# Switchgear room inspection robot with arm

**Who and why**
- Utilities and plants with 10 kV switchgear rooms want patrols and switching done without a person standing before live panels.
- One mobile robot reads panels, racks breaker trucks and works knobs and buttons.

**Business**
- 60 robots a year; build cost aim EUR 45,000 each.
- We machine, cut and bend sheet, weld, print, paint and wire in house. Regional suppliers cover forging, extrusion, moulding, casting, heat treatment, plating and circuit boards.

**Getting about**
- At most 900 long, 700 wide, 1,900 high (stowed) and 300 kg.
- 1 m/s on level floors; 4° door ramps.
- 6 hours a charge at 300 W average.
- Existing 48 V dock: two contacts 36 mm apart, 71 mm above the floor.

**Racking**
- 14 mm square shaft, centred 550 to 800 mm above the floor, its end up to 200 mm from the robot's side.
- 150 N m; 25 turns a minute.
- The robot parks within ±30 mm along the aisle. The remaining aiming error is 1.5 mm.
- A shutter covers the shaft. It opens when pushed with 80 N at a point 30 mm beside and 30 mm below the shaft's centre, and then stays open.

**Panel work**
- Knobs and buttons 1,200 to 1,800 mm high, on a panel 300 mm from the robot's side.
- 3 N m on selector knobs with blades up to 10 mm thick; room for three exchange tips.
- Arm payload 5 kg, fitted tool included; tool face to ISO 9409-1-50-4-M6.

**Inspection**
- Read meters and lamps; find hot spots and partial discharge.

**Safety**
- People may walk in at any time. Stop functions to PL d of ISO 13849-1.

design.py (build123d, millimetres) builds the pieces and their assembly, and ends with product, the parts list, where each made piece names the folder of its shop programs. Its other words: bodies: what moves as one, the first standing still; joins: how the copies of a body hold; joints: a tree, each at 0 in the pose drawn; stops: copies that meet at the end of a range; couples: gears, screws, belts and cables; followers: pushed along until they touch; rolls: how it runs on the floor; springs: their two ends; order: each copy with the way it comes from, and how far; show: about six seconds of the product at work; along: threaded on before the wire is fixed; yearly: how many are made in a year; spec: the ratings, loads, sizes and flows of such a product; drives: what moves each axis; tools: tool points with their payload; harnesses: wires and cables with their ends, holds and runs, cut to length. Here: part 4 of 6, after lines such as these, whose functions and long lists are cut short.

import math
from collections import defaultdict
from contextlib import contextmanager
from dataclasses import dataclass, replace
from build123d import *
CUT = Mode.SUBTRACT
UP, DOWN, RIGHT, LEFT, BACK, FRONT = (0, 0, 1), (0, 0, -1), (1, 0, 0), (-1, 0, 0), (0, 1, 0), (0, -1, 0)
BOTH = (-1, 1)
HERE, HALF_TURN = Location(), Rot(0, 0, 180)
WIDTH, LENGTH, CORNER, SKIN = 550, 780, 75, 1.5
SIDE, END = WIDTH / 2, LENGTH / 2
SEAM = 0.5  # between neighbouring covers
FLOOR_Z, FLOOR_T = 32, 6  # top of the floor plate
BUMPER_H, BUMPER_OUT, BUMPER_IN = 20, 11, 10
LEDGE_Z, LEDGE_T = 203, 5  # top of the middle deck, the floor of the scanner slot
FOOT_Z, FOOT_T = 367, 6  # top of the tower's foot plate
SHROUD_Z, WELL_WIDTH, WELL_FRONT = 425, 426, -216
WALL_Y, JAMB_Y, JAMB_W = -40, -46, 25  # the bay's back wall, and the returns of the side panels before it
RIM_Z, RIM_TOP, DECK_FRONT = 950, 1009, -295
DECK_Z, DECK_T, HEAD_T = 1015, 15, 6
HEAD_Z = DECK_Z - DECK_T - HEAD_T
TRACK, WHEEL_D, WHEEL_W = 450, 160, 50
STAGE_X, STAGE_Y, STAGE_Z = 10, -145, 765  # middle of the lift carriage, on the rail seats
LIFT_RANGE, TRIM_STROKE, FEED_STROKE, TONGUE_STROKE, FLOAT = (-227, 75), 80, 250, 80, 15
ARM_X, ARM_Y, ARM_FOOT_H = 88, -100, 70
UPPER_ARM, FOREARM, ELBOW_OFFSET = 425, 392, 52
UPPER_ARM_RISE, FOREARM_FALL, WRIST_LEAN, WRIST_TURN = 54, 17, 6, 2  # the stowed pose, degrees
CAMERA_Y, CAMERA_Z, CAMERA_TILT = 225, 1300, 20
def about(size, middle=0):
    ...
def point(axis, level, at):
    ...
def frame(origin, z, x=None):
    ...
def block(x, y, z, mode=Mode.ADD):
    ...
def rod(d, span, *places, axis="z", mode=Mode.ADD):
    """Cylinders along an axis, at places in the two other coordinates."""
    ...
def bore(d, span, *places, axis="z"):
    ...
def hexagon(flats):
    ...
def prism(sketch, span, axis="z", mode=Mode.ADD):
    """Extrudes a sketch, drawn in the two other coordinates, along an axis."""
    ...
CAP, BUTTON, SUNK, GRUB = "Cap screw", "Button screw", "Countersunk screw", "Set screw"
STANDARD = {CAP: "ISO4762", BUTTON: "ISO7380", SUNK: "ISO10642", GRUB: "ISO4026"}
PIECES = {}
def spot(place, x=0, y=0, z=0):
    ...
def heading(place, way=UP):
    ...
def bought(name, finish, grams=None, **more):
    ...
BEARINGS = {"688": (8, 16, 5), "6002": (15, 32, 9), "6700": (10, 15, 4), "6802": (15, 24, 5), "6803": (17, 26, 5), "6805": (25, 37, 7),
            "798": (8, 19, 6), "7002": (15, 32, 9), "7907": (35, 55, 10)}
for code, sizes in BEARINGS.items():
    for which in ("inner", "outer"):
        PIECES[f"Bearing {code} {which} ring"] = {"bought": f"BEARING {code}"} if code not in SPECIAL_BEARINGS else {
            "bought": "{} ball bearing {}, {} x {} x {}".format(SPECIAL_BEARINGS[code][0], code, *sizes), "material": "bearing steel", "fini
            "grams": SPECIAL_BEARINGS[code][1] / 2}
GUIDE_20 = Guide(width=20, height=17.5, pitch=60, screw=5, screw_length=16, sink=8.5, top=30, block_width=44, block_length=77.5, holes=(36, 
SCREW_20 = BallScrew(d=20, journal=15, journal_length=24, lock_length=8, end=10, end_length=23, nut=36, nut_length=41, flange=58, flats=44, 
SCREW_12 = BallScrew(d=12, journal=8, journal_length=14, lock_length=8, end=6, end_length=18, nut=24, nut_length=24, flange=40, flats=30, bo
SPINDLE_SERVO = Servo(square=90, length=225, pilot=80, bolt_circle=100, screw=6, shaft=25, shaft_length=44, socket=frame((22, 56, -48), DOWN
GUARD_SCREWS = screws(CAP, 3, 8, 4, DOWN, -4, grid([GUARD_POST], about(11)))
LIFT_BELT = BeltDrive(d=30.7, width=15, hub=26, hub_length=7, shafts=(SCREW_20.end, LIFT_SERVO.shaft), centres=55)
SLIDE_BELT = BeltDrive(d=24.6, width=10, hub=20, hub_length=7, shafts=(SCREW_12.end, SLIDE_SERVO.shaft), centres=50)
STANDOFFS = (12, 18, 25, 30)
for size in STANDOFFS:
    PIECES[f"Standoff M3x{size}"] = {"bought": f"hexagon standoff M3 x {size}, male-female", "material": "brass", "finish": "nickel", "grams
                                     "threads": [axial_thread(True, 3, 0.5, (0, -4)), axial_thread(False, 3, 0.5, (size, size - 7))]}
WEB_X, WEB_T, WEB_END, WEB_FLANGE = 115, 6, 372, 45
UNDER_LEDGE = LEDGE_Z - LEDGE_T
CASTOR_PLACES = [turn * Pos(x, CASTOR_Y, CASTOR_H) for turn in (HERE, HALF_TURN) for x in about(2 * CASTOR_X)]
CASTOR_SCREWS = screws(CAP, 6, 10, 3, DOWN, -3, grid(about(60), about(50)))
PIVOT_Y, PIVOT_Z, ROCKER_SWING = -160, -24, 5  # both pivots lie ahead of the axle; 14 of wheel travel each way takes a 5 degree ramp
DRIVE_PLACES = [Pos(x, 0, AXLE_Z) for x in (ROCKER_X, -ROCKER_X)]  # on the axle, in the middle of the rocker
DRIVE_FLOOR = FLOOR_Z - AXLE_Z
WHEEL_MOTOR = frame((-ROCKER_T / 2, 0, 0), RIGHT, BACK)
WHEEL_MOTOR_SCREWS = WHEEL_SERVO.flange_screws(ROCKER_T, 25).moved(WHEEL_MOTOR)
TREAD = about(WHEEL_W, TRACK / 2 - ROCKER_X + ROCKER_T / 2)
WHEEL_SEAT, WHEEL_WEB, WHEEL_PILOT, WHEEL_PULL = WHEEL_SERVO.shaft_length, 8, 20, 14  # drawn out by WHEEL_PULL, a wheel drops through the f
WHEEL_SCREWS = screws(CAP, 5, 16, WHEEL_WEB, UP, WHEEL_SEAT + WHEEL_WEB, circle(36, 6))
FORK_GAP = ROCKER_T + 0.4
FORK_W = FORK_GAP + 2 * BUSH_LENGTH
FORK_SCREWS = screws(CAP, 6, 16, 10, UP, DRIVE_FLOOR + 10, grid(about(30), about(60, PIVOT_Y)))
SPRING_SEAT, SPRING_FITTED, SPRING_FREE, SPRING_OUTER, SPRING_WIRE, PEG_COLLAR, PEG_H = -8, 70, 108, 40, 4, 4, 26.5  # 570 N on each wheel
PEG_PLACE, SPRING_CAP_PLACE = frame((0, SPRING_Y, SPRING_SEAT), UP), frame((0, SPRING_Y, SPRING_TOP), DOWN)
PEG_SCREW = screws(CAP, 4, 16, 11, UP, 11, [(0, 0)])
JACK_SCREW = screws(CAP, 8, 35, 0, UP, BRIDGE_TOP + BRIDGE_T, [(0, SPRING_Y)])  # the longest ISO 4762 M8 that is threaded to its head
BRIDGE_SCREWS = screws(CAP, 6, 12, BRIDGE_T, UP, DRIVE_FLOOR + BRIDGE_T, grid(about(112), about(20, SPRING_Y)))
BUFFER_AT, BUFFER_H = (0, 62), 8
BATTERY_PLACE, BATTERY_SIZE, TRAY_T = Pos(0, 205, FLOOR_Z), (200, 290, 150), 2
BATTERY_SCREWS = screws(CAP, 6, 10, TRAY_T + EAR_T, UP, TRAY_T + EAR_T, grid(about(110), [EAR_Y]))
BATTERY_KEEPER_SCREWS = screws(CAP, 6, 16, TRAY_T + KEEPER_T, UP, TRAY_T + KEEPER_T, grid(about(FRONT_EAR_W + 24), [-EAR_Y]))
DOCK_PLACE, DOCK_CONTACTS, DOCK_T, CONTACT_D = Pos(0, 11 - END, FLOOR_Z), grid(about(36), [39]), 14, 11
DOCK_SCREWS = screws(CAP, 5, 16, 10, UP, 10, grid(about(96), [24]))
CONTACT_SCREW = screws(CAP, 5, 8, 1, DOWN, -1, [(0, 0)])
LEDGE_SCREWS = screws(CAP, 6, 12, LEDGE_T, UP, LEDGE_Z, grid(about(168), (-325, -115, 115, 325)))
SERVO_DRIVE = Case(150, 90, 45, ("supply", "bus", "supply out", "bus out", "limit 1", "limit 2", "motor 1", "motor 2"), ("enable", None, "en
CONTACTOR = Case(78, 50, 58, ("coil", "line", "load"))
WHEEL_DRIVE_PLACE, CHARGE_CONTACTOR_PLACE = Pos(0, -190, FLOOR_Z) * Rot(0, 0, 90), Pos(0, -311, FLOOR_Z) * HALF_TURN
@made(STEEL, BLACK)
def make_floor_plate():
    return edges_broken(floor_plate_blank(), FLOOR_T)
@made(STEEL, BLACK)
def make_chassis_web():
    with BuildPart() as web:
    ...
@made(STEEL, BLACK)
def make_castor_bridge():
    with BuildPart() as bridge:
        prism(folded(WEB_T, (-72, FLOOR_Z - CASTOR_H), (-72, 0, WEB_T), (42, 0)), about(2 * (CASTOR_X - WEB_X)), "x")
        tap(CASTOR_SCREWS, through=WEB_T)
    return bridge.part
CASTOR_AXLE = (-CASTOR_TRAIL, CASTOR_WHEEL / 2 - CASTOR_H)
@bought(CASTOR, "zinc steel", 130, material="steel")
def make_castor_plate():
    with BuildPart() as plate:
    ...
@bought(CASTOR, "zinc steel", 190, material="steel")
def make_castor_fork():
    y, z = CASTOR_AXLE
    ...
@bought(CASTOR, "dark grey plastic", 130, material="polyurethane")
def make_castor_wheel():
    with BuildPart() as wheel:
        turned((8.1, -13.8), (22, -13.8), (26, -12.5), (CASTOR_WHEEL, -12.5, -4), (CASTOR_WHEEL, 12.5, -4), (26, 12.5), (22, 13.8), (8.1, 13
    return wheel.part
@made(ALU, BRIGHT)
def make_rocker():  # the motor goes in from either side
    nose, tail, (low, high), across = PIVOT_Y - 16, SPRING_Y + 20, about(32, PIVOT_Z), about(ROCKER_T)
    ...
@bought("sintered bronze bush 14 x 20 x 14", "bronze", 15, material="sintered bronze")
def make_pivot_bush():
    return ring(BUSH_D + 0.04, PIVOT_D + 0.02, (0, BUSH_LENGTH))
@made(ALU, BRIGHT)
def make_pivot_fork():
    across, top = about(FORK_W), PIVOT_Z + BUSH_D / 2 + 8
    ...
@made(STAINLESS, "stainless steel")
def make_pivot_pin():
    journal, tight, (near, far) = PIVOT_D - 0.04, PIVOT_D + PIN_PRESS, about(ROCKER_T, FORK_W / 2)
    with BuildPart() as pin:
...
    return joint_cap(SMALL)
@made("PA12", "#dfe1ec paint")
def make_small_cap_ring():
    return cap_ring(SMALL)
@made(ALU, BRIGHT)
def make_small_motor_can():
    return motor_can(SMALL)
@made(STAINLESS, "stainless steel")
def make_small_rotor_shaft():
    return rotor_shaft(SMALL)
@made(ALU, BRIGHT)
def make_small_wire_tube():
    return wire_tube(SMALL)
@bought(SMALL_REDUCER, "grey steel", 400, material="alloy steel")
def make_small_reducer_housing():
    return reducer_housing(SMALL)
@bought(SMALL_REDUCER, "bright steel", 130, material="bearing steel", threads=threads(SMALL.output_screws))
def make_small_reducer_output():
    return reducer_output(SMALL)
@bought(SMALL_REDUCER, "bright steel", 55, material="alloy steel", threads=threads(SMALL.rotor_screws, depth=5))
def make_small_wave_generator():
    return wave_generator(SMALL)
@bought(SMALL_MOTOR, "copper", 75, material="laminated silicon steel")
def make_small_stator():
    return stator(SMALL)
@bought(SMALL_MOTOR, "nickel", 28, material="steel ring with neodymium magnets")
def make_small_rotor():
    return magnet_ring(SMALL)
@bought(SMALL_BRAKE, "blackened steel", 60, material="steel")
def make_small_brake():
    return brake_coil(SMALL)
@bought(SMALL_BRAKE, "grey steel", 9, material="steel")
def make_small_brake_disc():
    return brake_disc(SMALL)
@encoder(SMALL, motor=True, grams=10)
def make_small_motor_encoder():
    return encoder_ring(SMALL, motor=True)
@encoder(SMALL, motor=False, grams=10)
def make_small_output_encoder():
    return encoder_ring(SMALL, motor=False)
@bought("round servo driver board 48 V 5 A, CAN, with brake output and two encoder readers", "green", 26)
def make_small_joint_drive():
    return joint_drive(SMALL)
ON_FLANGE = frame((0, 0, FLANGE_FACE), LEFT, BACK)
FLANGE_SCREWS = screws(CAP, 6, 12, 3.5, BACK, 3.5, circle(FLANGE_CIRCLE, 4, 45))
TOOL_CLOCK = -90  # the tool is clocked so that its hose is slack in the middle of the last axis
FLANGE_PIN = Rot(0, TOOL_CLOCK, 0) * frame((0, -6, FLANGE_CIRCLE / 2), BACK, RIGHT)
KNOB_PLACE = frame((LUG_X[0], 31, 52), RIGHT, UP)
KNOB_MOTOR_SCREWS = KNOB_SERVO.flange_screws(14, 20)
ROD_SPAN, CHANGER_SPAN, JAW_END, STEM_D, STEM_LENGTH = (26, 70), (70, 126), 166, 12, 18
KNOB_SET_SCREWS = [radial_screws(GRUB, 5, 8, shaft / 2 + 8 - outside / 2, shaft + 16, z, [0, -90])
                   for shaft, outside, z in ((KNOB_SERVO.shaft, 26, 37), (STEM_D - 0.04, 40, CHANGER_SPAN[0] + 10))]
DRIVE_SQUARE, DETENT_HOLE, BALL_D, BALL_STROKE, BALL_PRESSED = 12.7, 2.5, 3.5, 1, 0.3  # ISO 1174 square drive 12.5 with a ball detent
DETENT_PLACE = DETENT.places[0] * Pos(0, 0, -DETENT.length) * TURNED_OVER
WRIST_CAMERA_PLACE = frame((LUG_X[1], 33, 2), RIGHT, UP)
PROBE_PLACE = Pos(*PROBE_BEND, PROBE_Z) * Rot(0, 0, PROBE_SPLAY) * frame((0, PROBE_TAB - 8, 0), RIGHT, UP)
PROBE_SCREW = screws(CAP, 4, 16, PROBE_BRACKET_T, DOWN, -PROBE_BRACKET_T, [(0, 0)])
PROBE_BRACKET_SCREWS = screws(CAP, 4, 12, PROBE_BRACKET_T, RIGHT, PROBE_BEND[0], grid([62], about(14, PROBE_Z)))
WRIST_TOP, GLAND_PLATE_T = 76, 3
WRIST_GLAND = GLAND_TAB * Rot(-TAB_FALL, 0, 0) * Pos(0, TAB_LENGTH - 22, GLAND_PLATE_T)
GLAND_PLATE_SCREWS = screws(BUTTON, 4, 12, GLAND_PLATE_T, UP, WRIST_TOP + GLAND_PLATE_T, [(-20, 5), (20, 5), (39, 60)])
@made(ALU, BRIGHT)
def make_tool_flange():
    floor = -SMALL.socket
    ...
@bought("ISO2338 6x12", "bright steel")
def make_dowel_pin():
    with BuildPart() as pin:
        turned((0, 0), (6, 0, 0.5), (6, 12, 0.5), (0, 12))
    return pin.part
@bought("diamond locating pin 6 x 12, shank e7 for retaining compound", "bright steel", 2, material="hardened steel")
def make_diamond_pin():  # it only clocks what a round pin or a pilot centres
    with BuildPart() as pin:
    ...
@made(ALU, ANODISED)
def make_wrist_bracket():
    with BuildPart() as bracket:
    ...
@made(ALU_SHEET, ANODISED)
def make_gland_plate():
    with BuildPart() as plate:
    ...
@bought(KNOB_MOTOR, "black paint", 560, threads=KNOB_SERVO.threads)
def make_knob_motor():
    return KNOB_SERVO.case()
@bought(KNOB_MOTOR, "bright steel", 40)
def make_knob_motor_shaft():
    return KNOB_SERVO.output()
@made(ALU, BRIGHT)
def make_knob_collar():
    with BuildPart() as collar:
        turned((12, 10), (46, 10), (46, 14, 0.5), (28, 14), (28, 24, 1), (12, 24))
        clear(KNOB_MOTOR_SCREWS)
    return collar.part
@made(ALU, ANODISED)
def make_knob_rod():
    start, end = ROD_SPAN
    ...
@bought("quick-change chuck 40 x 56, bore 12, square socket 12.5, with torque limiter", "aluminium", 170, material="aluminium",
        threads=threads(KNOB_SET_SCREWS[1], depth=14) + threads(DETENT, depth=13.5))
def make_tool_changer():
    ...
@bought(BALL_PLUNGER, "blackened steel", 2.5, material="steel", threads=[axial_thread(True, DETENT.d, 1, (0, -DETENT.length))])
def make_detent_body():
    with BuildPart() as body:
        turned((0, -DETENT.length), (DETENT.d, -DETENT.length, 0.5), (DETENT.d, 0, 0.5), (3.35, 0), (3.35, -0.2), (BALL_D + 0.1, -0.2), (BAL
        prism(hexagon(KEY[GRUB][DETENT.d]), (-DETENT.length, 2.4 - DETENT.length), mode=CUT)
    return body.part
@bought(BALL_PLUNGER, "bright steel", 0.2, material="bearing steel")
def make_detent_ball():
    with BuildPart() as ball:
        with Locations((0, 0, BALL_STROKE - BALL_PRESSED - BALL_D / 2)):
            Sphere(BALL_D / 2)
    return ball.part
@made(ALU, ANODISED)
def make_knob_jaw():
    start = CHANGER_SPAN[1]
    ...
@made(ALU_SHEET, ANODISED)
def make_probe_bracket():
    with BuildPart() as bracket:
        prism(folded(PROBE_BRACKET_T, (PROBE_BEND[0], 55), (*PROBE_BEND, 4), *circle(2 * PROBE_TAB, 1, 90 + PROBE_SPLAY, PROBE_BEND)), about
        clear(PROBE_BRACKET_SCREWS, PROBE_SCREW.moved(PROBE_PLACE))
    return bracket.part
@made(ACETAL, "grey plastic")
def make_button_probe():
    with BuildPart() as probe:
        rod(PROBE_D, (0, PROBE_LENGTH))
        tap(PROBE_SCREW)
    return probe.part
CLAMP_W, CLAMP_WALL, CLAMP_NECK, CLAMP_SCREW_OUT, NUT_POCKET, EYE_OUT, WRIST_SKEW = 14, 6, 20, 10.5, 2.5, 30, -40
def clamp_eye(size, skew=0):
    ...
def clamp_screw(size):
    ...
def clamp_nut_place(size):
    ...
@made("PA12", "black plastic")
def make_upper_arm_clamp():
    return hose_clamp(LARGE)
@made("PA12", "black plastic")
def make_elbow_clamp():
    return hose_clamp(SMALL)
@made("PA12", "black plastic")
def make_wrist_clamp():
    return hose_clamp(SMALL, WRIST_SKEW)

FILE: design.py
@bought("ISO10511 M4", "zinc steel")
def make_clamp_nut():
    with BuildPart() as nut:
        prism(hexagon(7), (0, 3.2))
        rod(6.6, (0, 5))
        bore(4, (0, 5))
    return nut.part


MOUNT_H = 5
MOUNTS = {  # by the piece that they stick to; x runs along the loom
    "Chassis web": {"scanner rear": frame((-WEB_X, 212, 178), LEFT, FRONT), "scanner front": frame((-WEB_X, -90, 178), LEFT, FRONT),
                    "selector": frame((WEB_X, -60, 178), RIGHT, FRONT),
                    **{f"{lead_} {name}": frame((side * WEB_X, y, 150), (side, 0, 0), FRONT)
                       for lead_, side in (("pack", 1), ("charge", -1)) for name, y in (("rear", 222), ("middle", 62), ("front", -62))},
                    "charge inside": frame((WEB_T - WEB_X, -230, 135), RIGHT, FRONT)},
    "Middle deck": {name: frame((x, y, LEDGE_Z), UP, FRONT) for name, x, y in (
        ("board", -88, 185), ("left rear", -72, 75), ("left front", -70, -125), ("battery rear", 86, 96), ("battery front", 80, -90),
        ("light", 120, 240), ("coil", 112, 75), ("buttons", 105, -85))},
    "Tower foot": {"network": frame((-70, 42, UNDER_FOOT), DOWN, BACK), "stop": frame((-45, -130, UNDER_FOOT), DOWN, BACK)},
    "Bay wall": {name: frame((SENSOR_X + 14, WALL_Y + SKIN, z), BACK, DOWN) for name, z in (("upper limit", 800), ("limits", 550))},
    "Feed plate": {name: STAGE * frame((x, sum(FEED_Y) / 2, -FEED_H / 2), DOWN, RIGHT) for name, x in (("feed left", -120), ("feed middle", -10), ("feed right", 100))},
}


@bought("self-adhesive cable tie mount 19 x 12", "black plastic", 1, material="PA6")
def make_tie_mount():
    with BuildPart() as mount:
        block(about(19), about(12), (0, 1.5))
        block(about(10), about(7), (0, MOUNT_H))
        block(about(5), about(7), (1.5, 3.5), CUT)
    return mount.part

# ---------------------------------------------------------------- the copies: where each stands, what it moves with, and when it goes in

PLACES, BODIES, ORDER = defaultdict(list), defaultdict(list, frame=[]), [[]]
JOINS, JOINTS, COUPLES, FOLLOWERS, DRIVES, SPRINGS, STOPS, HOLDING = [], [], [], [], [], [], [], {}


def copies(piece, places, body="frame"):
    places = [places] if isinstance(places, Location) else list(places)
    names = [f"{piece}-{len(PLACES[piece]) + k + 1}" for k in range(len(places))]
    PLACES[piece] += places
    BODIES[body] += names
    return names


def step(names, way, travel=300):
    """One step of the order. The way that the copies come from is a direction, a path of several moves, or a word."""
    how = {"in_place": way} if isinstance(way, str) else {"path": way} if isinstance(way[0], (list, tuple)) else {"from": way, "travel": travel}
    ORDER[-1].append({"put": list(names), **how})


def fit(piece, places, way, body="frame", travel=300, **joins):
    names = copies(piece, places, body)
    step(names, way, travel)
    JOINS.extend([name, other, kind] for kind, others in joins.items() for other in others for name in names)
    return names


def fit_unit(parts, way, travel=300):
    """The parts of a bought unit, as (piece, places, body), go in together."""
    names = [name for part in parts for name in copies(*part)]
    step(names, way, travel)
    return names


def fit_bearing(code, place, way, shaft, housing_, bodies, travel=60):
    inner, outer = fit_unit([(f"Bearing {code} {which} ring", place, body) for which, body in zip(("inner", "outer"), bodies)], way, travel)
    JOINS.extend([[inner, shaft, "press"], [outer, housing_, "press"]])


def fasten(pattern, at=HERE, body="frame", singly=False, reach=12):
    PIECES[pattern.name] = {"bought": f"{STANDARD[pattern.kind]} M{pattern.d}x{pattern.length}", **({"finish": "zinc steel"} if pattern.kind == BUTTON else {})}
    ways = defaultdict(list)
    for k, place in enumerate(pattern.moved(at).places):
        ways[tuple(heading(place)), k * singly].append(place)
    return [name for (way, _), places in ways.items() for name in fit(pattern.name, places, way, body, pattern.length + reach)]


def fit_mounts(piece, body="frame"):
    for name, place in MOUNTS[piece].items():
        carrier = f"{piece}-{2 if piece == 'Chassis web' and place.position.X < 0 else 1}"
        HOLDING[name] = fit("Tie mount", place, heading(place), body, 20, glue=[carrier])[0], place * Pos(0, 0, MOUNT_H)


def fit_holder(name, place, body="frame"):
    HOLDING[name] = fit("Hose holder", place, heading(place), body)[0], place * frame((0, 0, HOLDER_H), RIGHT)
    fasten(HOLDER_SCREWS, place, body)


def fit_clamp(name, size, place, body, skew=0):
    HOLDING[name] = fit(f"{name.capitalize()} clamp", place, heading(place), body, clamp=[f"{body.capitalize()} tube-1"])[0], place * clamp_eye(size, skew)
    fasten(clamp_screw(size), place, body)
    fit("Clamp nut", place * clamp_nut_place(size), heading(place, FRONT), body, 60)


@contextmanager
def group(name, way, travel=400):
    """What is fitted inside is built aside, and then goes in as one."""
    ORDER.append([])
    yield
    steps = ORDER.pop()
    ORDER[-1].append({"group": name, "steps": steps})
    step([f"@{name}"], way, travel)


def joint(name, on, place, span=None, kind="hinge", moves=None, **more):
    JOINTS.append({"name": name, "type": kind, "on": on, "moves": moves or name, "at": spot(place), "axis": heading(place), **({"range": span} if span else {}), **more})


def drive(name, by, rated, peak, speed, brake=False):
    DRIVES.append({"joint": name, "by": by, "rated": rated, "peak": peak, "speed": speed, "brake": brake})


def upcoming(piece):
    return f"{piece}-{len(PLACES[piece]) + 1}"


def assemble_wheel(side, at, turn):
    rocker, wheel, outward = f"{side} rocker", f"{side} wheel", heading(turn, RIGHT)
    axle, pivot = at * turn * WHEEL_MOTOR, at * frame((0, PIVOT_Y, PIVOT_Z), RIGHT)
    with group(f"{side} wheel drive", [(0, 0, 12), [300 * v for v in outward]]):
        arm = fit("Rocker", at, UP, rocker)
        fork = fit("Pivot fork", at, DOWN)
        fit("Pivot pin", pivot * Pos(0, 0, -FORK_W / 2), LEFT, rocker, press=arm)  # against a tube that backs the rocker through the empty far seat
        for start, way in ((-FORK_W / 2, LEFT), (FORK_GAP / 2, RIGHT)):
            fit("Pivot bush", pivot * Pos(0, 0, start), way, press=fork)
        motor = fit_unit([("Wheel motor", axle, rocker), ("Wheel motor shaft", axle, wheel)], heading(turn, LEFT))
        fasten(WHEEL_MOTOR_SCREWS, at * turn, rocker)
        fit("Spring peg", at * PEG_PLACE, UP, rocker)
        fasten(PEG_SCREW, at * PEG_PLACE, rocker)
    fasten(FORK_SCREWS, at)
    foot = at * PEG_PLACE * Pos(0, 0, PEG_COLLAR)
    spring = fit("Wheel spring", foot, UP)
    fit("Spring cap", at * SPRING_CAP_PLACE, UP)
    fit("Spring bridge", at, UP)
    fasten(BRIDGE_SCREWS, at)
    fasten(JACK_SCREW, at)
    fit("Drive wheel", axle, [[WHEEL_PULL * v for v in outward], (0, 0, -WHEEL_D)], wheel)
    fasten(WHEEL_SCREWS, axle, wheel, reach=40)
    SPRINGS.append({"copy": spring[0], "from": ["frame", spot(foot, z=SPRING_FITTED)], "to": [rocker, spot(foot)]})
    joint(rocker, "frame", pivot, about(2 * ROCKER_SWING))  # a level floor holds it at 0; it droops only into a dip
    joint(wheel, rocker, frame(spot(axle, z=sum(TREAD) / 2), LEFT))
    drive(wheel, motor, 18, 45, 1080, brake=True)


def assemble_base():
    floor = fit("Floor plate", HERE, UP)
    webs = fit("Chassis web", (HERE, HALF_TURN), UP, weld=floor)
    for place in CASTOR_PLACES:
        fit("Castor bridge", place, UP, weld=floor + [webs[place.position.X < 0]])
    fit_mounts("Chassis web")
    for k, place in enumerate(CASTOR_PLACES, 1):
        swivel = Pos(place.position)
        axle = swivel * frame((0, *CASTOR_AXLE), LEFT)
        fit_unit([("Castor plate", place, "frame"), ("Castor fork", swivel, f"castor {k}"), ("Castor wheel", axle, f"castor wheel {k}")], DOWN)
        fasten(CASTOR_SCREWS, place)
        joint(f"castor {k}", "frame", swivel * Pos(0, 0, -14))
        joint(f"castor wheel {k}", f"castor {k}", axle)
    fit("Rocker buffer", [at * Pos(*BUFFER_AT, DRIVE_FLOOR) for at in DRIVE_PLACES], UP)
    for side, at, turn in zip(("right", "left"), DRIVE_PLACES, (HERE, HALF_TURN)):
        assemble_wheel(side, at, turn)
    for piece, case, place in (("Servo drive", SERVO_DRIVE, WHEEL_DRIVE_PLACE), ("Contactor", CONTACTOR, CHARGE_CONTACTOR_PLACE)):
        fit(piece, place, UP)
        fasten(case.screws, place)
    with group("dock", UP):
        fit("Dock block", DOCK_PLACE, UP)
        contacts = [DOCK_PLACE * frame((x, DOCK_T, z), FRONT) for x, z in DOCK_CONTACTS]
        fit("Dock contact", contacts, FRONT)
        fit("Wide washer", [at * TURNED_OVER for at in contacts], BACK, travel=30)
        fasten(CONTACT_SCREW.moved(*contacts))
    fasten(DOCK_SCREWS, DOCK_PLACE)
    fit("Battery tray", BATTERY_PLACE, BACK, travel=400)
    fit("Battery keeper", BATTERY_PLACE, BACK, travel=400)
    fasten(BATTERY_KEEPER_SCREWS, BATTERY_PLACE)
    fit("Battery", BATTERY_PLACE, BACK, travel=400)
    fasten(BATTERY_SCREWS, BATTERY_PLACE)
    for turn in (HERE, Rot(0, 180, 0)):
        fit("Bumper", Pos(0, 0, FLOOR_Z + BUMPER_H / 2) * turn, UP, glue=floor)
    with group("middle deck", UP):
        deck = fit("Middle deck", HERE, UP)
        fit("Waist wall", (HERE, HALF_TURN), UP, weld=deck)
        fit("Skirt lug", SKIRT_LUGS, DOWN, weld=deck)
        fit("Hatch lug", HATCH_LUGS, DOWN, weld=deck)
        for turn in (HERE, HALF_TURN):
            fit("Light strip", turn * LIGHT_PLACE, UP)
            fasten(LIGHT_SCREWS, turn * LIGHT_PLACE)
            fit_unit([("Scanner", turn * SCANNER_PLACE), ("Scanner window", turn * SCANNER_PLACE)], DOWN)
            fasten(SCANNER_SCREWS, turn * SCANNER_PLACE)
        with group("buttons", RIGHT):
            fit("Button panel", HERE, UP)
            for piece, place in (("Start button", START_PLACE), ("Emergency stop button", SIDE_STOP_PLACE)):
                fit_in_panel(piece, place, 2)
        fasten(PANEL_SCREWS)
        fit_mounts("Middle deck")
        fit("Deck edge strip", HERE, UP, travel=30)
        fit("Deck grommet", [Pos(*at, UNDER_LEDGE) for at in LEAD_HOLES], UP, travel=30)
        fit("Pillar", [Pos(*at, LEDGE_Z) for at in PILLARS], UP)
        fasten(PILLAR_LOWER_SCREWS)
    fasten(LEDGE_SCREWS)
    for piece, (case, place) in BASE_UNITS.items():
        fit(piece, place, UP)
        fasten(case.screws, place)
    fit(f"Standoff M3x{STANDOFFS[0]}", [BOARD_PLACE * Pos(*at, -STANDOFFS[0]) for at in BOARD_HOLES], UP)
    fit("Distribution board", BOARD_PLACE, UP)
    fasten(BOARD_SCREWS, BOARD_PLACE)


def fit_in_panel(piece, place, thickness, body="frame", nut="Panel nut"):
    fit(piece, place, heading(place), body, 80)
    fit(nut, place * Pos(0, 0, -thickness - 4), heading(place, DOWN), body, 45)


def assemble_slide_drive(name, at, nut_at, fixed, moving, way, motor_turn, mounting, ratio, tail=None):
    """A level slide's ball screw, bearings, belt and servo, built aside on their block. Tail is the place of a bearing on the screw's far end.
    Ratio is the right-hand screw's turn for each mm of the slide: negative where the slide runs away from the block.
    The screw is pressed into the first bearing while a tube, put through the empty second seat, backs its inner ring."""
    screw, rotor, ahead, behind = f"{name} screw", f"{name} motor", heading(at), heading(at, DOWN)
    back, (motor_at, shaft_at) = -SCREW_12.journal_length, (at * SLIDE_MOTOR_PLACE * Rot(0, 0, turn) for turn in (motor_turn, 90))
    with group(f"{name} drive", way):
        housing_ = fit("Slide drive block", at, ahead, fixed)[0]
        shaft = upcoming(f"{name.title()} screw")
        fit_bearing("798", at * Pos(0, 0, -BEARINGS["798"][2]), ahead, shaft, housing_, (screw, fixed))
        with group(f"{name} screw and nut", ahead, 100):
            pair = fit_unit([(f"{name.title()} screw", at, screw), ("Slide nut", nut_at, moving)], ahead)
            if tail is not None:
                fit_bearing("688", tail, ahead, shaft, upcoming(f"{name.title()} tail block"), (screw, fixed))
            fit("Slide nut holder", nut_at, behind, moving, 400)
            fasten(SCREW_12.nut_screws, nut_at, moving)
        fit_bearing("798", at * Pos(0, 0, back), behind, shaft, housing_, (screw, fixed))
        fit("Slide lock nut", at * Pos(0, 0, back), behind, screw)
        motor = fit_unit([("Slide motor", motor_at, fixed), ("Slide motor shaft", shaft_at, rotor)], ahead, 400)
        fasten(SLIDE_MOTOR_SCREWS, at, fixed)
        assemble_belt("Slide", SLIDE_BELT, at * Pos(0, 0, back), fixed, screw, rotor, (at, shaft_at))
    fasten(mounting, at, fixed)
    fit_guard("Slide", at * Pos(0, 0, back), fixed)
    COUPLES.append({"follows": screw, "drive": name, "ratio": ratio, "between": pair, "unit": True})
    drive(name, motor, 300, 900, 50)  # at work the feed only squeezes the socket's spring, 32 N; its current is limited to 150 N, which the base holds


def assemble_belt(kind, size, face, fixed, screw, rotor, shafts):
    """Shafts are the places of the ball screw and of the motor, whose keys clock the pulleys."""
    def fit_pulley(k, piece, body):
        place = frame(spot(face, k * size.centres), heading(face), heading(shafts[k], RIGHT))
        names = fit(f"{kind} {piece}", place, heading(face, DOWN), body, 60)
        fasten(size.set_screw(size.shafts[k]), place, body)
        joint(body, fixed, place * Pos(0, 0, size.teeth[1]))
        return names

    driver = fit_pulley(1, "motor pulley", rotor)
    belt = fit(f"{kind} belt", face, heading(face, DOWN), fixed, 60)
    COUPLES.append({"follows": rotor, "drive": screw, "between": driver + fit_pulley(0, "pulley", screw), "belt": belt[0]})


def fit_guard(kind, face, body="frame"):
    fit(f"{kind} guard", face, heading(face, DOWN), body)
    fasten(GUARD_SCREWS, face, body, reach=40)


def assemble_tower():
    with group("tower frame", UP):
        foot = fit("Tower foot", HERE, UP)
        posts = fit("Front post", [Pos(0, FRONT_POST[1], FOOT_Z) * turn * Pos(FRONT_POST[0], 0) for turn in (HERE, HALF_TURN)], UP, weld=foot)
        posts += fit("Tie bar", [Pos(*at, FOOT_Z) for at in TIE_BARS], UP, weld=foot)
        posts += fit("Rear post", [Pos(side * REAR_POST[0], REAR_POST[1], FOOT_Z) for side in BOTH], UP, weld=foot)
        posts += fit("Mast upright", [STAGE * at for at in UPRIGHT_PLACES], UP, weld=foot)
        head = fit("Tower head", Pos(0, 0, HEAD_Z), UP, weld=posts)
        fit("Cover lug", [turn * at for turn in (HERE, HALF_TURN) for at in COVER_LUGS], DOWN, weld=foot)
        fit("Short lug", SHROUD_LUGS, UP, weld=foot)
        fit("Short lug", RIM_LUGS, DOWN, weld=head)
        for piece, places, plate in zip(("Lower buffer post", "Upper buffer post"), LIFT_BUFFERS, (foot, head)):
            fit(piece, places, heading(places[0]), travel=100, weld=plate)
        fit_mounts("Tower foot")
        fit("Foot edge strip", HERE, DOWN, travel=30)
    fasten(PILLAR_UPPER_SCREWS, singly=True)
    for places in LIFT_BUFFERS:
        fit("Lift buffer", places, heading(places[0]), travel=40)
    screw_at, nut_at, motor_at = STAGE * LIFT_SCREW_PLACE, STAGE * LIFT_NUT_PLACE, STAGE * LIFT_MOTOR_PLACE
    with group("lift drive", [(0, 190, 0), (600, 0, 0)]):
        # No pressing force passes through balls. Two bearings go on the bare screw by their inner rings, and each block on an outer ring that a split anvil backs.
        # The last bearing is pushed by both rings at once, with the screw's end and the block on the anvil.
        pair = fit_unit([("Lift screw", screw_at, "lift screw"), ("Lift nut", nut_at, "carriage")], UP)
        fit_bearing("6002", STAGE * Pos(*LIFT_AXIS, TOP_BLOCK[0]), UP, pair[0], "Top bearing block-1", ("lift screw", "frame"))
        fit_bearing("7002", screw_at * Pos(0, 0, -BEARINGS["7002"][2]), DOWN, pair[0], "Lower bearing block-1", ("lift screw", "frame"))
        lower = fit("Lower bearing block", STAGE, DOWN)[0]
        fit_bearing("7002", screw_at * Pos(0, 0, -SCREW_20.journal_length), DOWN, pair[0], lower, ("lift screw", "frame"))
        fit("Lift lock nut", screw_at * Pos(0, 0, -SCREW_20.journal_length), DOWN, "lift screw")
        fit("Lift nut housing", STAGE, UP, "carriage")
        fasten(SCREW_20.nut_screws, nut_at, "carriage")
        fit("Top bearing block", STAGE, UP)
        motor = fit_unit([("Lift motor", motor_at, "frame"), ("Lift motor shaft", motor_at, "lift motor")], UP)
        fasten(LIFT_MOTOR_SCREWS, STAGE)
        assemble_belt("Lift", LIFT_BELT, STAGE * LIFT_GUARD_PLACE, "frame", "lift screw", "lift motor", (screw_at, motor_at))
        fit_guard("Lift", STAGE * LIFT_GUARD_PLACE)
        fit("Mast back", STAGE, BACK)
        fasten(LOWER_BLOCK_SCREWS, STAGE)
        fasten(TOP_BLOCK_SCREWS, STAGE)
        fit("Mast grommet", frame(point("y", STAGE_Y + MAST_BACK, WALL_GROMMETS[1]), BACK), BACK, travel=30)
    fasten(BACK_SCREWS, STAGE)
    for k, rail in enumerate(LIFT_RAILS):
        _, *blocks = fit_unit([("Lift rail", STAGE * rail, "frame"), ("Lift block", [STAGE * at for at in LIFT_BLOCKS[2 * k:2 * k + 2]], "carriage")], FRONT)
        row = GUIDE_20.rail_screws(LIFT_RAIL_LENGTH).moved(rail)
        for covered in (False, True):
            fasten(replace(row, places=[p for p in row.places if (abs(p.position.Z) < CARRIAGE_H / 2) == covered]), STAGE)
        ORDER[-1][-1]["aside"] = {name: [0, 0, LIFT_RANGE[0]] for name in blocks}
    for side in BOTH:
        fit("Mast cheek", STAGE * Pos((side - 1) * (MAST_X + CHEEK_T / 2), 0), FRONT)
        fasten(CHEEK_SCREWS[side], STAGE, reach=100)
    fit("Well plate", HERE, [(0, 0, 20), (-600, 0, 0)])
    fasten(WELL_SCREWS)
    fit("Bay wall", HERE, LEFT, travel=600)
    fasten(WALL_SCREWS)
    fit_mounts("Bay wall")
    fit("Sensor rail", HERE, FRONT)
    fasten(SENSOR_RAIL_SCREWS, reach=60)
    fit("Cable bush", LIMIT_PLACES, BACK, travel=60)
    fit("Limit switch", LIMIT_PLACES, FRONT)
    fasten(LIMIT_SCREWS.moved(*LIMIT_PLACES))
    fit("Grommet", [frame((x, WALL_Y, z), BACK) for x, z in WALL_GROMMETS], BACK, travel=30)
    joint("lift", "frame", STAGE, LIFT_RANGE, "slide", "carriage")
    COUPLES.append({"follows": "lift screw", "drive": "lift", "ratio": -72, "between": pair, "unit": True})
    drive("lift", motor, 1000, 3000, 100, brake=True)  # the bay is open: the scanners stop the lift while anybody stands within reach of it


def assemble_trough():
    fit("Hose trough", HERE, FRONT)
    fasten(TROUGH_SCREWS, reach=60)
    for name, place in zip(("trough foot", "trough"), WALL_HOLDERS):
        fit_holder(name, place)


def assemble_stage():
    with group("carriage", FRONT):
        fit("Carriage plate", STAGE, FRONT, "carriage")
        for side, wing in zip(BOTH, ("Left wing", "Right wing")):
            fit(wing, STAGE, (side, 0, 0), "carriage")
            fasten(WING_SCREWS[side], STAGE, "carriage")
        for rail, at in zip(TRIM_RAILS, TRIM_BLOCKS):
            fit("Trim rail", STAGE * rail, heading(rail), "carriage")
            fasten(TRIM_RAIL_SCREWS, STAGE * rail, "carriage")
            fit("Trim block", STAGE * at, BACK, "trim slide")
        assemble_slide_drive("trim", STAGE * TRIM_SCREW_PLACE, STAGE * TRIM_NUT_PLACE, "carriage", "trim slide", LEFT, -90, DRIVE_SIDE_SCREWS, -72)
        fit("Wide washer", STAGE * TRIM_SCREW_PLACE * Pos(0, 0, TRIM_THREAD), FRONT, "trim screw")
        fasten(TRIM_END_SCREW, STAGE * TRIM_SCREW_PLACE, "trim screw")
        fit("Limit flag", STAGE, UP, "carriage")
        fasten(FLAG_SCREWS, STAGE, "carriage")
    fasten(LIFT_BLOCK_SCREWS, STAGE, "carriage")
    fasten(NUT_HOUSING_SCREWS, STAGE, "carriage")
    with group("feed base", FRONT):
        fit("Feed plate", STAGE, FRONT, "trim slide")
        fit("Trim arm", [STAGE * at for at in TRIM_BLOCKS], BACK, "trim slide")
        fasten(TRIM_ARM_SCREWS.moved(*TRIM_BLOCKS), STAGE, "trim slide")
        fit("Feed rail", [STAGE * at for at in FEED_RAILS], FRONT, "trim slide")
        fasten(FEED_RAIL_SCREWS, STAGE, "trim slide")
        for at in FEED_BLOCKS[::-1]:
            fit("Slide block", STAGE * at, LEFT, "module")
        assemble_slide_drive("feed", STAGE * FEED_SCREW_PLACE, STAGE * FEED_NUT_PLACE, "trim slide", "module", RIGHT, 0, DRIVE_FACE_SCREWS, 72, STAGE * TAIL_PLACE)
        fit("Feed tail block", STAGE * TAIL_PLACE, LEFT, "trim slide")
        fasten(TAIL_SCREWS, STAGE * TAIL_PLACE, "trim slide")
        fit_mounts("Feed plate", "trim slide")
    fit("Tie plate", STAGE, [(-2.5, 0, 0), (0, -300, 0)], "trim slide")
    for pattern in (*TRIM_BLOCK_SCREWS, NUT_HOLDER_SCREWS.moved(TRIM_NUT_PLACE)):
        fasten(pattern, STAGE, "trim slide")
    assemble_trough()
    fit_holder("slide", STAGE * SLIDE_HOLDER, "trim slide")
    joint("trim", "carriage", STAGE * TRIM_SCREW_PLACE, (0, TRIM_STROKE), "slide", "trim slide")
    joint("feed", "trim slide", STAGE * FEED_SCREW_PLACE * TURNED_OVER, (0, FEED_STROKE), "slide", "module")


def assemble_module():
    axis, tongue = STAGE * SPINDLE_PLACE, STAGE * TONGUE_BLOCK * Pos(TONGUE_OUT, 0)
    with group("saddle", FRONT):
        bracket = fit("Spindle bracket", STAGE, FRONT, "module")
        rear, front = (axis * Pos(0, 0, z) for z in SPINDLE_BEARINGS)
        fit_bearing("7907", front, RIGHT, upcoming("Spindle sleeve"), bracket[0], ("spindle", "module"))
        fit("Spindle seal", axis * Pos(0, 0, SLEEVE_SHOULDER + 1), RIGHT, "module", press=bracket)
        sleeve = fit("Spindle sleeve", axis, RIGHT, "spindle")  # against a tube that backs the front bearing's inner ring through the empty rear seat
        fit_bearing("7907", rear, LEFT, sleeve[0], bracket[0], ("spindle", "module"))
        fit("Spindle lock nut", axis * Pos(0, 0, SPINDLE_BEARINGS[0]), LEFT, "spindle")
        fit("Saddle", STAGE, BACK, "module")
        fasten(BRACKET_SCREWS, STAGE, "module")
    fasten(FEED_BLOCK_SCREWS, STAGE, "module")
    fasten(NUT_HOLDER_SCREWS, STAGE * FEED_NUT_PLACE, "module")
    fit("Tongue rail", STAGE * TONGUE_RAIL, FRONT, "module")
    fasten(TONGUE_RAIL_SCREWS, STAGE, "module")
    fit("Tongue block", tongue, RIGHT, "tongue")
    cylinder = fit_unit([("Tongue actuator", STAGE * TONGUE_BLOCK, "module"), ("Tongue actuator rod", tongue, "tongue")], FRONT)
    fasten(CYLINDER_SCREWS, STAGE * TONGUE_BLOCK, "module")
    fit("Shutter tongue", tongue, FRONT, "tongue")
    fasten(TONGUE_SCREWS, tongue, "tongue")
    fasten(ROD_SCREW, tongue, "tongue")
    motor = fit_unit([("Spindle motor", axis, "module"), ("Spindle motor shaft", axis, "spindle")], LEFT)
    fasten(SPINDLE_MOTOR_SCREWS, STAGE, "module", singly=True, reach=60)
    with group("nose", [(70, 0, 0), (0, 0, 90), (0, -200, 0)]):
        fit("Nose plate", STAGE, RIGHT, "module")
        fit("Tool camera", STAGE * TOOL_CAMERA_PLACE, RIGHT, "module")
        fasten(NOSE_CAMERA_SCREWS, STAGE, "module")
    fasten(NOSE_SCREWS, STAGE, "module")
    spring = fit("Socket spring", axis * Pos(0, 0, SPINDLE_SERVO.shaft_length), RIGHT, "spindle")
    plunger = fit("Socket plunger", axis, RIGHT, "plunger")
    socket = fit("Racking socket", axis, RIGHT, "socket")
    cap = fit("Sleeve cap", axis, RIGHT, "spindle")
    fasten(SLEEVE_CAP_SCREWS, axis, "spindle")
    fit("Cover post", STAGE * frame(point("y", SADDLE_Y[0], COVER_POST), FRONT, RIGHT), FRONT, "module")
    fit_holder("module", STAGE * MODULE_HOLDER, "module")
    joint("spindle", "module", axis)
    joint("socket float", "spindle", axis, (-FLOAT, 0), "slide", "plunger")
    joint("socket", "plunger", axis * Pos(0, 0, SOCKET_PIVOT), {way: about(2 * WOBBLE) for way in ("tilt", "lean", "turn")}, "ball",
          after={"socket float": -1}, holds_by=socket + cap)
    joint("tongue", "module", tongue * Rot(0, 90, 0), (-TONGUE_OUT, TONGUE_STROKE - TONGUE_OUT), "slide")
    SPRINGS.append({"copy": spring[0], "from": ["spindle", spot(axis, z=SPINDLE_SERVO.shaft_length)], "to": ["plunger", spot(axis, z=PLUNGER_START)]})
    STOPS.extend([{"joint": "socket float", "at": -FLOAT, "between": plunger + sleeve}, {"joint": "socket float", "at": 0, "between": socket + cap}])
    drive("spindle", motor, 200, 200, 180)  # the gear motor could give 300; its current is limited to what the base holds with people about
    drive("tongue", cylinder, 100, 150, 30)

def assemble_deck():
    with group("electronics", [(0, 60, 0), (600, 0, 0)]):
        fit("Electronics plate", HERE, BACK)
        fit("Plate edge strip", HERE, BACK, travel=30)
        fit("Servo drive", STAGE_DRIVES, BACK)
        fasten(SERVO_DRIVE.screws.moved(*STAGE_DRIVES))
        for piece, (case, place) in TOWER_UNITS.items():
            fit(piece, place, BACK)
            fasten(case.screws, place)
    fasten(PLATE_SCREWS)
    with group("deck", UP):
        deck = fit("Deck", Pos(0, 0, DECK_Z), UP)
        fit("Dowel pin", ARM_FOOT * Pos(*FOOT_DOWELS[0], -6), UP, press=deck)
        fit("Diamond pin", ARM_FOOT * Pos(*FOOT_DOWELS[1], -6), UP, glue=deck)
        fit("Camera pedestal", PEDESTAL_PLACE, UP)
        fasten(PEDESTAL_SCREWS, PEDESTAL_PLACE)
        for piece, place in (("Hose gland", HOSE_GLAND), ("Cable gland", CABLE_GLAND)):
            fit(piece, place, UP, travel=80)
        for piece, place in (("Emergency stop button", DECK_STOP_PLACE), *[("Antenna", at) for at in ANTENNAS]):
            fit_in_panel(piece, place, DECK_PANEL)
    fasten(DECK_SCREWS)
    fit("Tool rack", RACK_PLACES, UP)
    fit("Rack fork", RACK_PLACES, UP)
    fasten(RACK_SCREWS.moved(*RACK_PLACES))
    head = PEDESTAL_PLACE * Pos(0, 0, TILT_H) * Rot(0, -CAMERA_TILT, 0)
    windows = [head * frame((POD_LENGTH / 2, y, 0), RIGHT, UP) for y in about(2 * POD_Y)]
    unit = fit_unit([("Camera base", PEDESTAL_PLACE), ("Camera turret", PEDESTAL_PLACE, "pan"), ("Camera head", head, "tilt"), ("Camera window", windows, "tilt"),
                     ("Camera wiper", windows[0], "tilt")], UP)
    fasten(CAMERA_SCREWS, PEDESTAL_PLACE)
    joint("pan", "frame", PEDESTAL_PLACE * Pos(0, 0, PEDESTAL_H + 50), (-170, 170))
    joint("tilt", "pan", head * Rot(90, 0, 0), (-30 - CAMERA_TILT, 90 - CAMERA_TILT))
    for name, pair in (("pan", unit[:2]), ("tilt", unit[1:3])):
        drive(name, pair, 3, 6, 60, brake=True)  # what holds it is a self-locking worm, not a brake

@dataclass
class ArmAxis:
    """A joint of the arm: its housing stands at place on one body, its output at output on the other."""

    name: str
    size: JointSize
    casting: str
    place: Location
    output: Location
    housing_body: str
    output_body: str
    span: tuple

    def piece(self, name):
        """The shoulder shares the large joint's brake, encoders, wire tube, drive and cap."""
        return f"{self.size.name} {name}" if f"{self.size.name} {name}" in PIECES else f"{LARGE.name} {name}"


J1 = ARM_FOOT * Pos(0, 0, ARM_FOOT_H)
J2 = J1 * LARGE.port_place * Rot(0, 0, 90 - UPPER_ARM_RISE)
J3 = J2 * Pos(UPPER_ARM, 0) * HALF_TURN
ELBOW = J3 * Rot(0, 0, UPPER_ARM_RISE - FOREARM_FALL) * TURNED_OVER
J4 = ELBOW * Pos(FOREARM, 0, ELBOW_OFFSET - SMALL.side) * HALF_TURN
J5 = J4 * Rot(0, 0, WRIST_LEAN - FOREARM_FALL - 90) * SMALL.port_place.inverse()
J6 = J5 * Rot(0, 0, 90 + WRIST_TURN) * SMALL.port_place.inverse()
HAND = J6 * ON_FLANGE
ELBOW_FOLD, WRIST_FOLD = 180 - UPPER_ARM_RISE + FOREARM_FALL, 90 + FOREARM_FALL - WRIST_LEAN
ARM = [  # ranges: 175 degrees each way from the upright arm, 160 at the elbow
    ArmAxis("J1", LARGE, "Shoulder housing", J1, J1, "shoulder", "frame", about(350)),
    ArmAxis("J2", HEAVY, "Upper arm root", J2, J1 * LARGE.port_place, "upper arm", "shoulder", about(350, UPPER_ARM_RISE - 90)),
    ArmAxis("J3", LARGE, "Upper arm housing", J3, ELBOW * TURNED_OVER, "upper arm", "forearm", about(320, ELBOW_FOLD)),
    ArmAxis("J4", SMALL, "Forearm housing", J4, J5 * SMALL.port_place, "forearm", "wrist 1", about(350, WRIST_FOLD)),
    ArmAxis("J5", SMALL, "Wrist housing", J5, J6 * SMALL.port_place, "wrist 1", "wrist 2", about(350, -90 - WRIST_TURN)),
    ArmAxis("J6", SMALL, "Wrist housing", J6, J6, "wrist 2", "hand", about(350, TOOL_CLOCK)),
]
# Stowed, the upper arm leans over the camera and the tool lies against the forearm.
# The ranges are the bare arm's: on this deck the controller keeps J2 between -150 and 64, and the hand clear of camera, shoulder and deck
ARM_UPRIGHT = {axis.name: sum(axis.span) / 2 for axis in ARM}


def unfolded(*names, **others):
    return {"after": {**{name: ARM_UPRIGHT[name] for name in names}, **others}}


UNSTOWED = {"J1": unfolded("J2", "J3", pan=90), "J3": unfolded("J2", "J4", "J5", "J6", J1=90), "J5": unfolded("J4"), "J6": unfolded("J4")}
ARM_UNITS = {}
JOINT_TORQUES = {"Heavy": (137, 250), "Large": (67, 157), "Small": (7.8, 28)}  # the gears' ratings; the shoulder's peak is what its drive's 20 A give


def assemble_cup_set(at, output, fixed, out, rotor):
    rear = heading(at)
    fit("Bearing carrier", at, rear, fixed)
    spline = fit("Circular spline", at, rear, fixed)
    cup = fit("Flexspline", output, rear, out)
    clamp = fit("Cup clamp", output, rear, out, press=cup)
    fit_bearing(HEAVY.bearing, at * Pos(0, 0, NOSE_BEARING), rear, clamp[0], "Heavy wave generator-1", (out, rotor))
    return spline + cup + fit("Heavy wave generator", at, rear, rotor)


def assemble_joint(axis):
    """Nothing that wears is glued in: with two set screws slackened, the output flange comes off at the front and the brake at the back."""
    size, at, piece, fixed, out = axis.size, axis.place, axis.piece, axis.housing_body, axis.output_body
    rotor, rear, front = f"{axis.name} rotor", heading(at), heading(at, DOWN)
    further = Pos(0, 0, HEAVY.can_end - LARGE.can_end) if size is HEAVY else HERE
    casting = fit(axis.casting, at, rear, fixed)
    with group(f"{axis.name} drive", front):
        gear = assemble_cup_set(at, axis.output, fixed, out, rotor) if size is HEAVY else fit_unit(
            [(piece("reducer housing"), at, fixed), (piece("reducer output"), axis.output, out), (piece("wave generator"), at, rotor)], front)
        with group(f"{axis.name} shaft", rear):
            shaft = fit(piece("rotor shaft"), at, rear, rotor)
            fit_bearing(size.steady, at * Pos(0, 0, size.steady_z), front, upcoming(piece("wire tube")), shaft[0], (out, rotor))
        fasten(size.rotor_screws, at, rotor, reach=40)
        magnets = fit(piece("rotor"), at, rear, rotor, glue=shaft)
        with group(f"{axis.name} stator", rear):
            can = fit(piece("motor can"), at, rear, fixed)
            windings = fit(piece("stator"), at, front, fixed, glue=can)
        fit_bearing(size.bearing, at * Pos(0, 0, size.bearing_z), rear, shaft[0], can[0], (rotor, fixed))
        brake = fit_unit([(piece("brake"), at * further, fixed), (piece("brake disc"), at * further, rotor)], rear)
        fasten(size.brake_screws, at, fixed)
        fit(piece("motor encoder"), at * Pos(0, 0, size.encoder_z[0]), rear, rotor)
        fasten(size.hub_screw(motor=True), at * Pos(0, 0, size.encoder_z[0]), rotor)
        fit(f"Standoff M3x{size.posts[0]}", [at * Pos(*p, size.can_end) for p in size.post_spots], rear, fixed)
    fasten(size.flange_screws, at, fixed)
    if size is HEAVY:
        fit_unit([("Roller outer ring", at, fixed), ("Roller inner ring", axis.output, out)], front)
        fasten(ROLLER_SCREWS, at, fixed)
    fit(piece("wiper ring"), at, front, fixed, glue=casting)
    with group(f"{axis.name} output", front):
        fit(piece("wire tube"), axis.output * further, rear, out, glue=fit(piece("output flange"), axis.output, front, out))
    for pattern in (size.output_screws, *[CUP_SCREWS] * (size is HEAVY)):
        fasten(pattern, axis.output, out)
    fit(piece("output encoder"), at * Pos(0, 0, size.encoder_z[1]), rear, out)
    fasten(size.hub_screw(motor=False), at * Pos(0, 0, size.encoder_z[1]), out)
    board = fit(piece("joint drive"), at * further, rear, fixed)
    posts = fit(f"Standoff M3x{size.posts[1]}", [at * Pos(*p, size.drive_z + DRIVE_T) for p in size.post_spots], rear, fixed)
    ARM_UNITS[axis.name] = {"drive": board[0], "stator": windings[0], "brake": brake[0], "post": posts[2]}
    parent, child = (out, fixed) if axis in ARM[:2] else (fixed, out)
    joint(axis.name, parent, at * Pos(0, 0, size.face + 11), axis.span, moves=child, **UNSTOWED.get(axis.name, {}))
    joint(rotor, fixed, at * Pos(0, 0, size.seat))
    COUPLES.append({"follows": rotor, "drive": axis.name, "ratio": 100 if child == fixed else -100, "between": [gear[2], gear[1]], "unit": True})
    drive(axis.name, windings + magnets, *JOINT_TORQUES[size.name], 180, brake=True)


def assemble_arm():
    fit("Arm foot", ARM_FOOT, UP)
    fasten(FOOT_SCREWS, ARM_FOOT)
    for axis in ARM[:2]:
        with group(axis.name, heading(axis.place)):
            assemble_joint(axis)
        fasten(LARGE.port_screws, axis.output, axis.output_body)
    fit("Upper arm tube", J2 * LARGE.neck_place * Pos(0, 0, LARGE.neck_length - LARGE.tube_depth), heading(J2, RIGHT), "upper arm",
        glue=["Upper arm root-1", "Upper arm housing-1"])
    fasten(LARGE.tube_screws, J2 * LARGE.neck_place, "upper arm")
    fit_clamp("upper arm", LARGE, J2 * LARGE.neck_place * Pos(0, 0, 185), "upper arm")
    with group("J3", heading(J2, RIGHT)):
        assemble_joint(ARM[2])
    fasten(LARGE.tube_screws, J3 * LARGE.neck_place, "upper arm")
    with group("forearm", heading(ELBOW)):
        assemble_joint(ARM[3])
        fit("Forearm tube", J4 * SMALL.neck_place * Pos(0, 0, SMALL.neck_length - SMALL.tube_depth), heading(J4, RIGHT), "forearm", glue=["Forearm housing-1", "Elbow-1"])
        fasten(SMALL.tube_screws, J4 * SMALL.neck_place, "forearm")
        for name, along, turn, skew in (("wrist", 86, 55, WRIST_SKEW), ("elbow", 282, 35, 0)):
            fit_clamp(name, SMALL, J4 * SMALL.neck_place * Pos(0, 0, along) * Rot(0, 0, -turn), "forearm", skew)
        fit("Elbow", ELBOW, heading(J4, RIGHT), "forearm")
        fasten(ELBOW_TUBE_SCREWS, ELBOW, "forearm")
    fasten(LARGE.port_screws, ARM[2].output, "forearm")
    with group("wrist", heading(J4, DOWN), 200):
        assemble_joint(ARM[4])
        with group("J6", heading(J5, DOWN)):
            assemble_joint(ARM[5])
            flange = fit("Tool flange", J6, heading(J6, DOWN), "hand")
            fasten(SMALL.port_screws, J6, "hand")
        fasten(SMALL.port_screws, ARM[4].output, ARM[4].output_body)
    fasten(SMALL.port_screws, ARM[3].output, ARM[3].output_body)
    fit("Diamond pin", HAND * FLANGE_PIN, heading(J6, DOWN), "hand", 40, glue=flange)
    knob, outward = HAND * KNOB_PLACE, heading(HAND, RIGHT)
    with group("wrist bracket", heading(J6, DOWN), 40):
        fit("Wrist bracket", HAND, outward, "hand")
        fit("Tool camera", HAND * WRIST_CAMERA_PLACE, outward, "hand")
        fasten(TOOL_CAMERA_SCREWS, HAND * WRIST_CAMERA_PLACE, "hand")
    fasten(FLANGE_SCREWS, HAND, "hand")
    with group("probe", outward):
        fit("Probe bracket", HAND, outward, "hand")
        fit("Button probe", HAND * PROBE_PLACE, heading(HAND * PROBE_PLACE), "hand")
        fasten(PROBE_SCREW, HAND * PROBE_PLACE, "hand")
    fasten(PROBE_BRACKET_SCREWS, HAND, "hand")
    motor = fit_unit([("Knob motor", knob, "hand"), ("Knob motor shaft", knob, "knob")], heading(HAND, LEFT))
    fit("Knob collar", knob, outward, "hand")
    fasten(KNOB_MOTOR_SCREWS, knob, "hand")
    for piece, pattern in zip(("Knob rod", "Tool changer"), KNOB_SET_SCREWS):
        fit(piece, knob, outward, "knob")
        fasten(pattern, knob, "knob")
    jaw, detent = fit("Knob jaw", knob, outward, "jaw"), knob * DETENT_PLACE
    _, ball = fit_unit([("Detent body", detent, "knob"), ("Detent ball", detent, "detent")], heading(detent, DOWN), 20)
    joint("jaw", "knob", knob * Pos(0, 0, CHANGER_SPAN[1]), (0, STEM_LENGTH), "slide", comes_out=True, holds_by=[ball, *jaw], **unfolded("J4"))
    joint("detent", "knob", detent, (BALL_PRESSED - BALL_STROKE, BALL_PRESSED), "slide")
    FOLLOWERS.append({"joint": "detent", "between": [ball, *jaw], "toward": 1})
    with group("wrist gland", heading(HAND)):
        fit("Gland plate", HAND, heading(HAND), "hand")
        fit_in_panel("Hose gland", HAND * WRIST_GLAND, GLAND_PLATE_T, "hand", "Gland nut")
    fasten(GLAND_PLATE_SCREWS, HAND, "hand")
    joint("knob", "hand", knob, (-180, 180))
    drive("knob", motor, 4, 10, 180)
    for axis in ARM:
        with group(f"{axis.name} cap", heading(axis.place), 60):
            band = fit(axis.piece("cap ring"), axis.place, heading(axis.place), axis.housing_body)
            fit(axis.piece("cap"), axis.place, heading(axis.place), axis.housing_body, glue=band)
        fasten(axis.size.cap_screws, axis.place, axis.housing_body, singly=True, reach=32)


def assemble_covers():
    cover = fit("Racking cover", STAGE, FRONT, "module")
    for pattern in (COVER_SCREWS, COVER_TOP_SCREWS, COVER_FRONT_SCREWS):
        fasten(pattern, STAGE, "module")
    fit("Cover guard", STAGE, FRONT, "module", glue=cover)
    with group("right skirt", RIGHT):
        fit("Right skirt", HERE, RIGHT)
        fit_in_panel("Isolator switch", ISOLATOR_PLACE, SKIN, nut="Isolator nut")
        fit_in_panel("Selector switch", SELECTOR_PLACE, SKIN)
    fit("Left skirt", HALF_TURN, LEFT)
    fasten(lug_screws(SKIRT_LUGS))
    for end, panel, turn in (("front", "Front hatch", HERE), ("rear", "Battery hatch", HALF_TURN)):
        way = heading(turn, FRONT)
        fit(panel, turn, way)
        fit("Hatch washer", [turn * frame((x, -END, z), FRONT) for x, z in HATCH_LOCKS], way)
        fasten(HATCH_SCREWS, turn)
        for hand in (HERE, HALF_TURN):
            place = turn * Pos(0, -END - 1) * hand * Pos(HATCH_X + SEAM, 0)
            fit("Seam strip", place, way, glue=["Right skirt-1" if place.position.X > 0 else "Left skirt-1"])
        with group(f"{end} upper cover", way, 450):
            fit("Cover soffit", turn, DOWN, weld=fit("Upper cover", turn, way))
        fasten(lug_screws(COVER_LUGS), turn)
    fit("Hatch bumper", HERE, BACK, glue=["Battery hatch-1"])
    with group("shroud", FRONT):
        fit("Shroud top", Pos(0, 0, SHROUD_Z), UP, weld=fit("Shroud band", HERE, FRONT))
    fasten(SHROUD_SCREWS)
    fit("Deck rim", Pos(0, 0, RIM_Z), FRONT)
    fasten(RIM_SCREWS)
    with group("right panel", RIGHT):
        fit("Right panel", HERE, RIGHT)
        fit("Fan", FAN_PLACE, LEFT)
        fasten(FAN_SCREWS, FAN_PLACE)
        for piece, place in (("Status display", DISPLAY_PLACE), ("Discharge sensor", DISCHARGE_PLACE)):
            fit(piece, place, RIGHT)
            fasten(FITTING_SCREWS, place)
    fit("Left panel", HERE, LEFT)
    fit("Rear panel", HERE, BACK)
    for pattern in (*SIDE_SCREWS.values(), REAR_SCREWS, DOOR_SCREWS):
        fasten(pattern)


for stage in (assemble_base, assemble_tower, assemble_stage, assemble_module, assemble_deck, assemble_arm, assemble_covers):
    stage()


# Rail          Source                              Feeds
# 48 V, 40 A    pack with its fuse, isolator, J1    contactor loop J2; converter J6 (F4, 7.5 A); precharge (F9, 1.25 A slow; K1, two poles in series)
# 48 V switched safety contactor                    wheel drive J3 and three stage drives J4 (F1, F2, 20 A each); arm controller J5 (F3, 10 A)
# Charging      dock contacts, charge contactor     the pack's charge port; both contacts are dead until the robot has docked
# 24 V, 10 A    converter                           safety J7 (3 A), vision J8 and router J9 (7.5 A), navigation J10 (3 A), lights J11 and J12 (2 A)
# Wheels, stage and arm work in turn. Their drives limit what they draw from the bus, so peak torque is given at reduced speed.
# Driver or input       What hangs on it                                                   Harness
# Servo drive 1         both wheel motors, their encoders and brakes                       Right wheel, Left wheel
# Servo drive 2         lift motor, encoder, brake and limit switches; trim motor          Lift motor, Limit switches, Stage
# Servo drives 3 and 4  feed, spindle and tongue; knob motor; each with its encoder        Stage, Tool
# Arm controller        the six joint drives, in a chain through the hollow shafts         Arm, J1 to J2 ... J5 to J6
# Joint drive           its stator and brake; it reads both encoder rings itself           J1 motor, J1 brake ...
# Safety controller     both stop buttons and scanners, start, selector, both contactors   Buttons, Network, scanners, Selector, Charge coil
#                       with their mirror contacts, and the switched rail's voltage.       Base supply
#                       A stop drops the contactor, and by a second way opens the safe     Wheel enable, Network, Drive 3 and 4 enable, Arm enable
#                       torque-off inputs of all drives and of the arm
# Vision computer       three cameras, discharge sensor, display and fan                   Stage, Tool, Deck, Side panel

CUT_LENGTHS = {
    "Right wheel": [245], "Left wheel": [245], "Dock": [135], "Charging": [215, 165, 130, 180, 165], "Battery": [215, 165, 130, 230], "Isolator": [165, 195, 255],
    "Contactor loop": [205], "Contactor link": [170], "Charge coil": [405], "Wheel enable": [320], "Right light": [235, 200], "Drive 3 enable": [200], "Drive 4 enable": [200], "Arm enable": [360],
    "Converter": [190], "Base supply": [115, 145, 195, 115, 210, 125, 150, 225, 170, 195],
    "Buttons": [200, 162, 160, 205, 230, 245, 265], "Selector": [180, 440], "Front scanner": [340], "Rear scanner": [68, 315, 400],
    "Wheel bus": [365], "Safety link": [300], "Stage supply": [225, 270], "Drive 3 supply": [170], "Drive 3 bus": [185], "Drive 4 supply": [170],
    "Drive 4 bus": [185], "Tower supply": [245, 265, 245, 255, 125, 125, 170, 305], "Network": [155, 180, 195, 145, 310, 230, 145, 145, 370, 275, 165, 305],
    "Vision link": [145], "Arm link": [240, 165], "Lift motor": [395], "Limit switches": [167, 260, 100, 260, 330],
    "Deck": [180, 180, 205, 245, 180, 340], "Side panel": [160, 165, 145, 160, 115, 185],
    "Stage": [175, 125, 265, 255, 140, 130, 435, 80, 535, 510, 240, 150, 115, 115, 315, 145, 285, 310], "J1 motor": [85], "J1 brake": [55],
    "J2 motor": [85], "J2 brake": [55], "J3 motor": [85], "J3 brake": [55], "J4 motor": [50], "J4 brake": [33], "J5 motor": [50], "J5 brake": [33],
    "J6 motor": [50], "J6 brake": [33], "J1 to J2": [65, 300], "J2 to J3": [65, 490, 65], "J3 to J4": [650, 35], "J4 to J5": [195, 35],
    "J5 to J6": [195, 35], "Arm": [150, 145, 505, 280, 280], "Tool": [140, 265, 285, 1170, 760, 208, 820, 140, 190],
}
HARNESSES = []
UNITS = {**{name: (f"{name}-1", *unit) for name, unit in {**BASE_UNITS, **TOWER_UNITS}.items()},
         "Charge contactor": ("Contactor-1", CONTACTOR, CHARGE_CONTACTOR_PLACE), "Contactor": ("Contactor-2", *BASE_UNITS["Contactor"]),
         **{f"Drive {k}": (f"Servo drive-{k}", SERVO_DRIVE, place) for k, place in enumerate([WHEEL_DRIVE_PLACE, *STAGE_DRIVES], 1)}}
TERMINAL_PITCH = 8  # between a contactor's two poles
TRUNK = ("10 mm2 silicone", 32)  # the wheels stand while stage and arm work
SPINDLE_CABLE = {"kind": "hybrid servo robot cable", "d": 9, "amps": 17}
SERVO_CABLE = {"kind": "hybrid servo robot cable", "d": 8, "amps": 12}
SMALL_SERVO_CABLE = {"kind": "hybrid servo robot cable", "d": 5.5, "amps": 3}
ACTUATOR_CABLE = {"kind": "hybrid servo robot cable", "d": 4.2, "amps": 1.5}
CAMERA_CABLE = {"kind": "screened camera robot cable", "d": 5, "amps": 1.3}
BUS_CABLE = {"kind": "screened twisted pair bus cable", "d": 5, "amps": 0.4}
SENSOR_CABLE = {"kind": "sensor cable", "d": 3.5, "amps": 0.3}
PATCH_CABLE = {"kind": "Cat6 patch cable", "d": 4.5}
AERIAL_CABLE = {"kind": "coax RG316", "d": 2.5}


def plug(on, place, by, **more):
    return {"on": on, "by": by, "at": spot(place), "out": heading(place), "row": heading(place, RIGHT), **more}


def socket(unit, name, by="M12 8"):  # like plugs, here and on the board, are told apart by colour and label; only the motors' and the arm's are coded
    copy, case, place = UNITS[unit]
    return plug(copy, place * case.socket(name), by, keyed="coloured ring and label")


def coded(code, end):
    """A plug and socket that mate only with their own coding. It differs between all like motor plugs that a lead can reach."""
    return {**end, "keyed": f"coding {code}"}


def terminals(unit, name):
    return {**socket(unit, name, "ferrule"), "pitch": TERMINAL_PITCH}


def contactor_terminals(*spots):
    return {**terminals("Contactor", "line"), "at": [sum(v) / len(spots) for v in zip(*spots)], "pins": {str(k): at for k, at in enumerate(spots, 1)}}


def outlet(piece, number, place, by, **more):
    return plug(f"{piece}-{number}", PLACES[piece][number - 1] * place, by, **more)


def header(reference):
    return {"board": "Distribution board-1", "ref": reference, "keyed": "label and length of the branch"}


def behind(depth):
    return frame((0, 0, -depth), DOWN)


def mount(name, bundle):
    copy, place = HOLDING[name]
    return {"tie": copy, "at": spot(place, z=bundle / 2 + 0.3), "along": heading(place, RIGHT)}


def bar(number, side, z, bundle):
    return {"tie": f"Tie bar-{number}", "at": spot(frame((*TIE_BARS[number - 1], z), side), z=(TIE_BAR_D + bundle) / 2 + 0.3), "along": UP}


def gripped(copy, place):
    return {"by": copy, "at": spot(place), "along": heading(place)}


def hose(*via, bore=19, **more):
    return {"via": via, "cover": f"conduit {bore}", **more}


def supply(plus, start, end, size, amps, pins=(1, 2), minus="GND", colours=("red", "black")):
    return [[net, f"{start}.{pin}", f"{end}.{pin}", f"{size} {colour}", amps] for net, pin, colour in zip((plus, minus), pins, colours)]
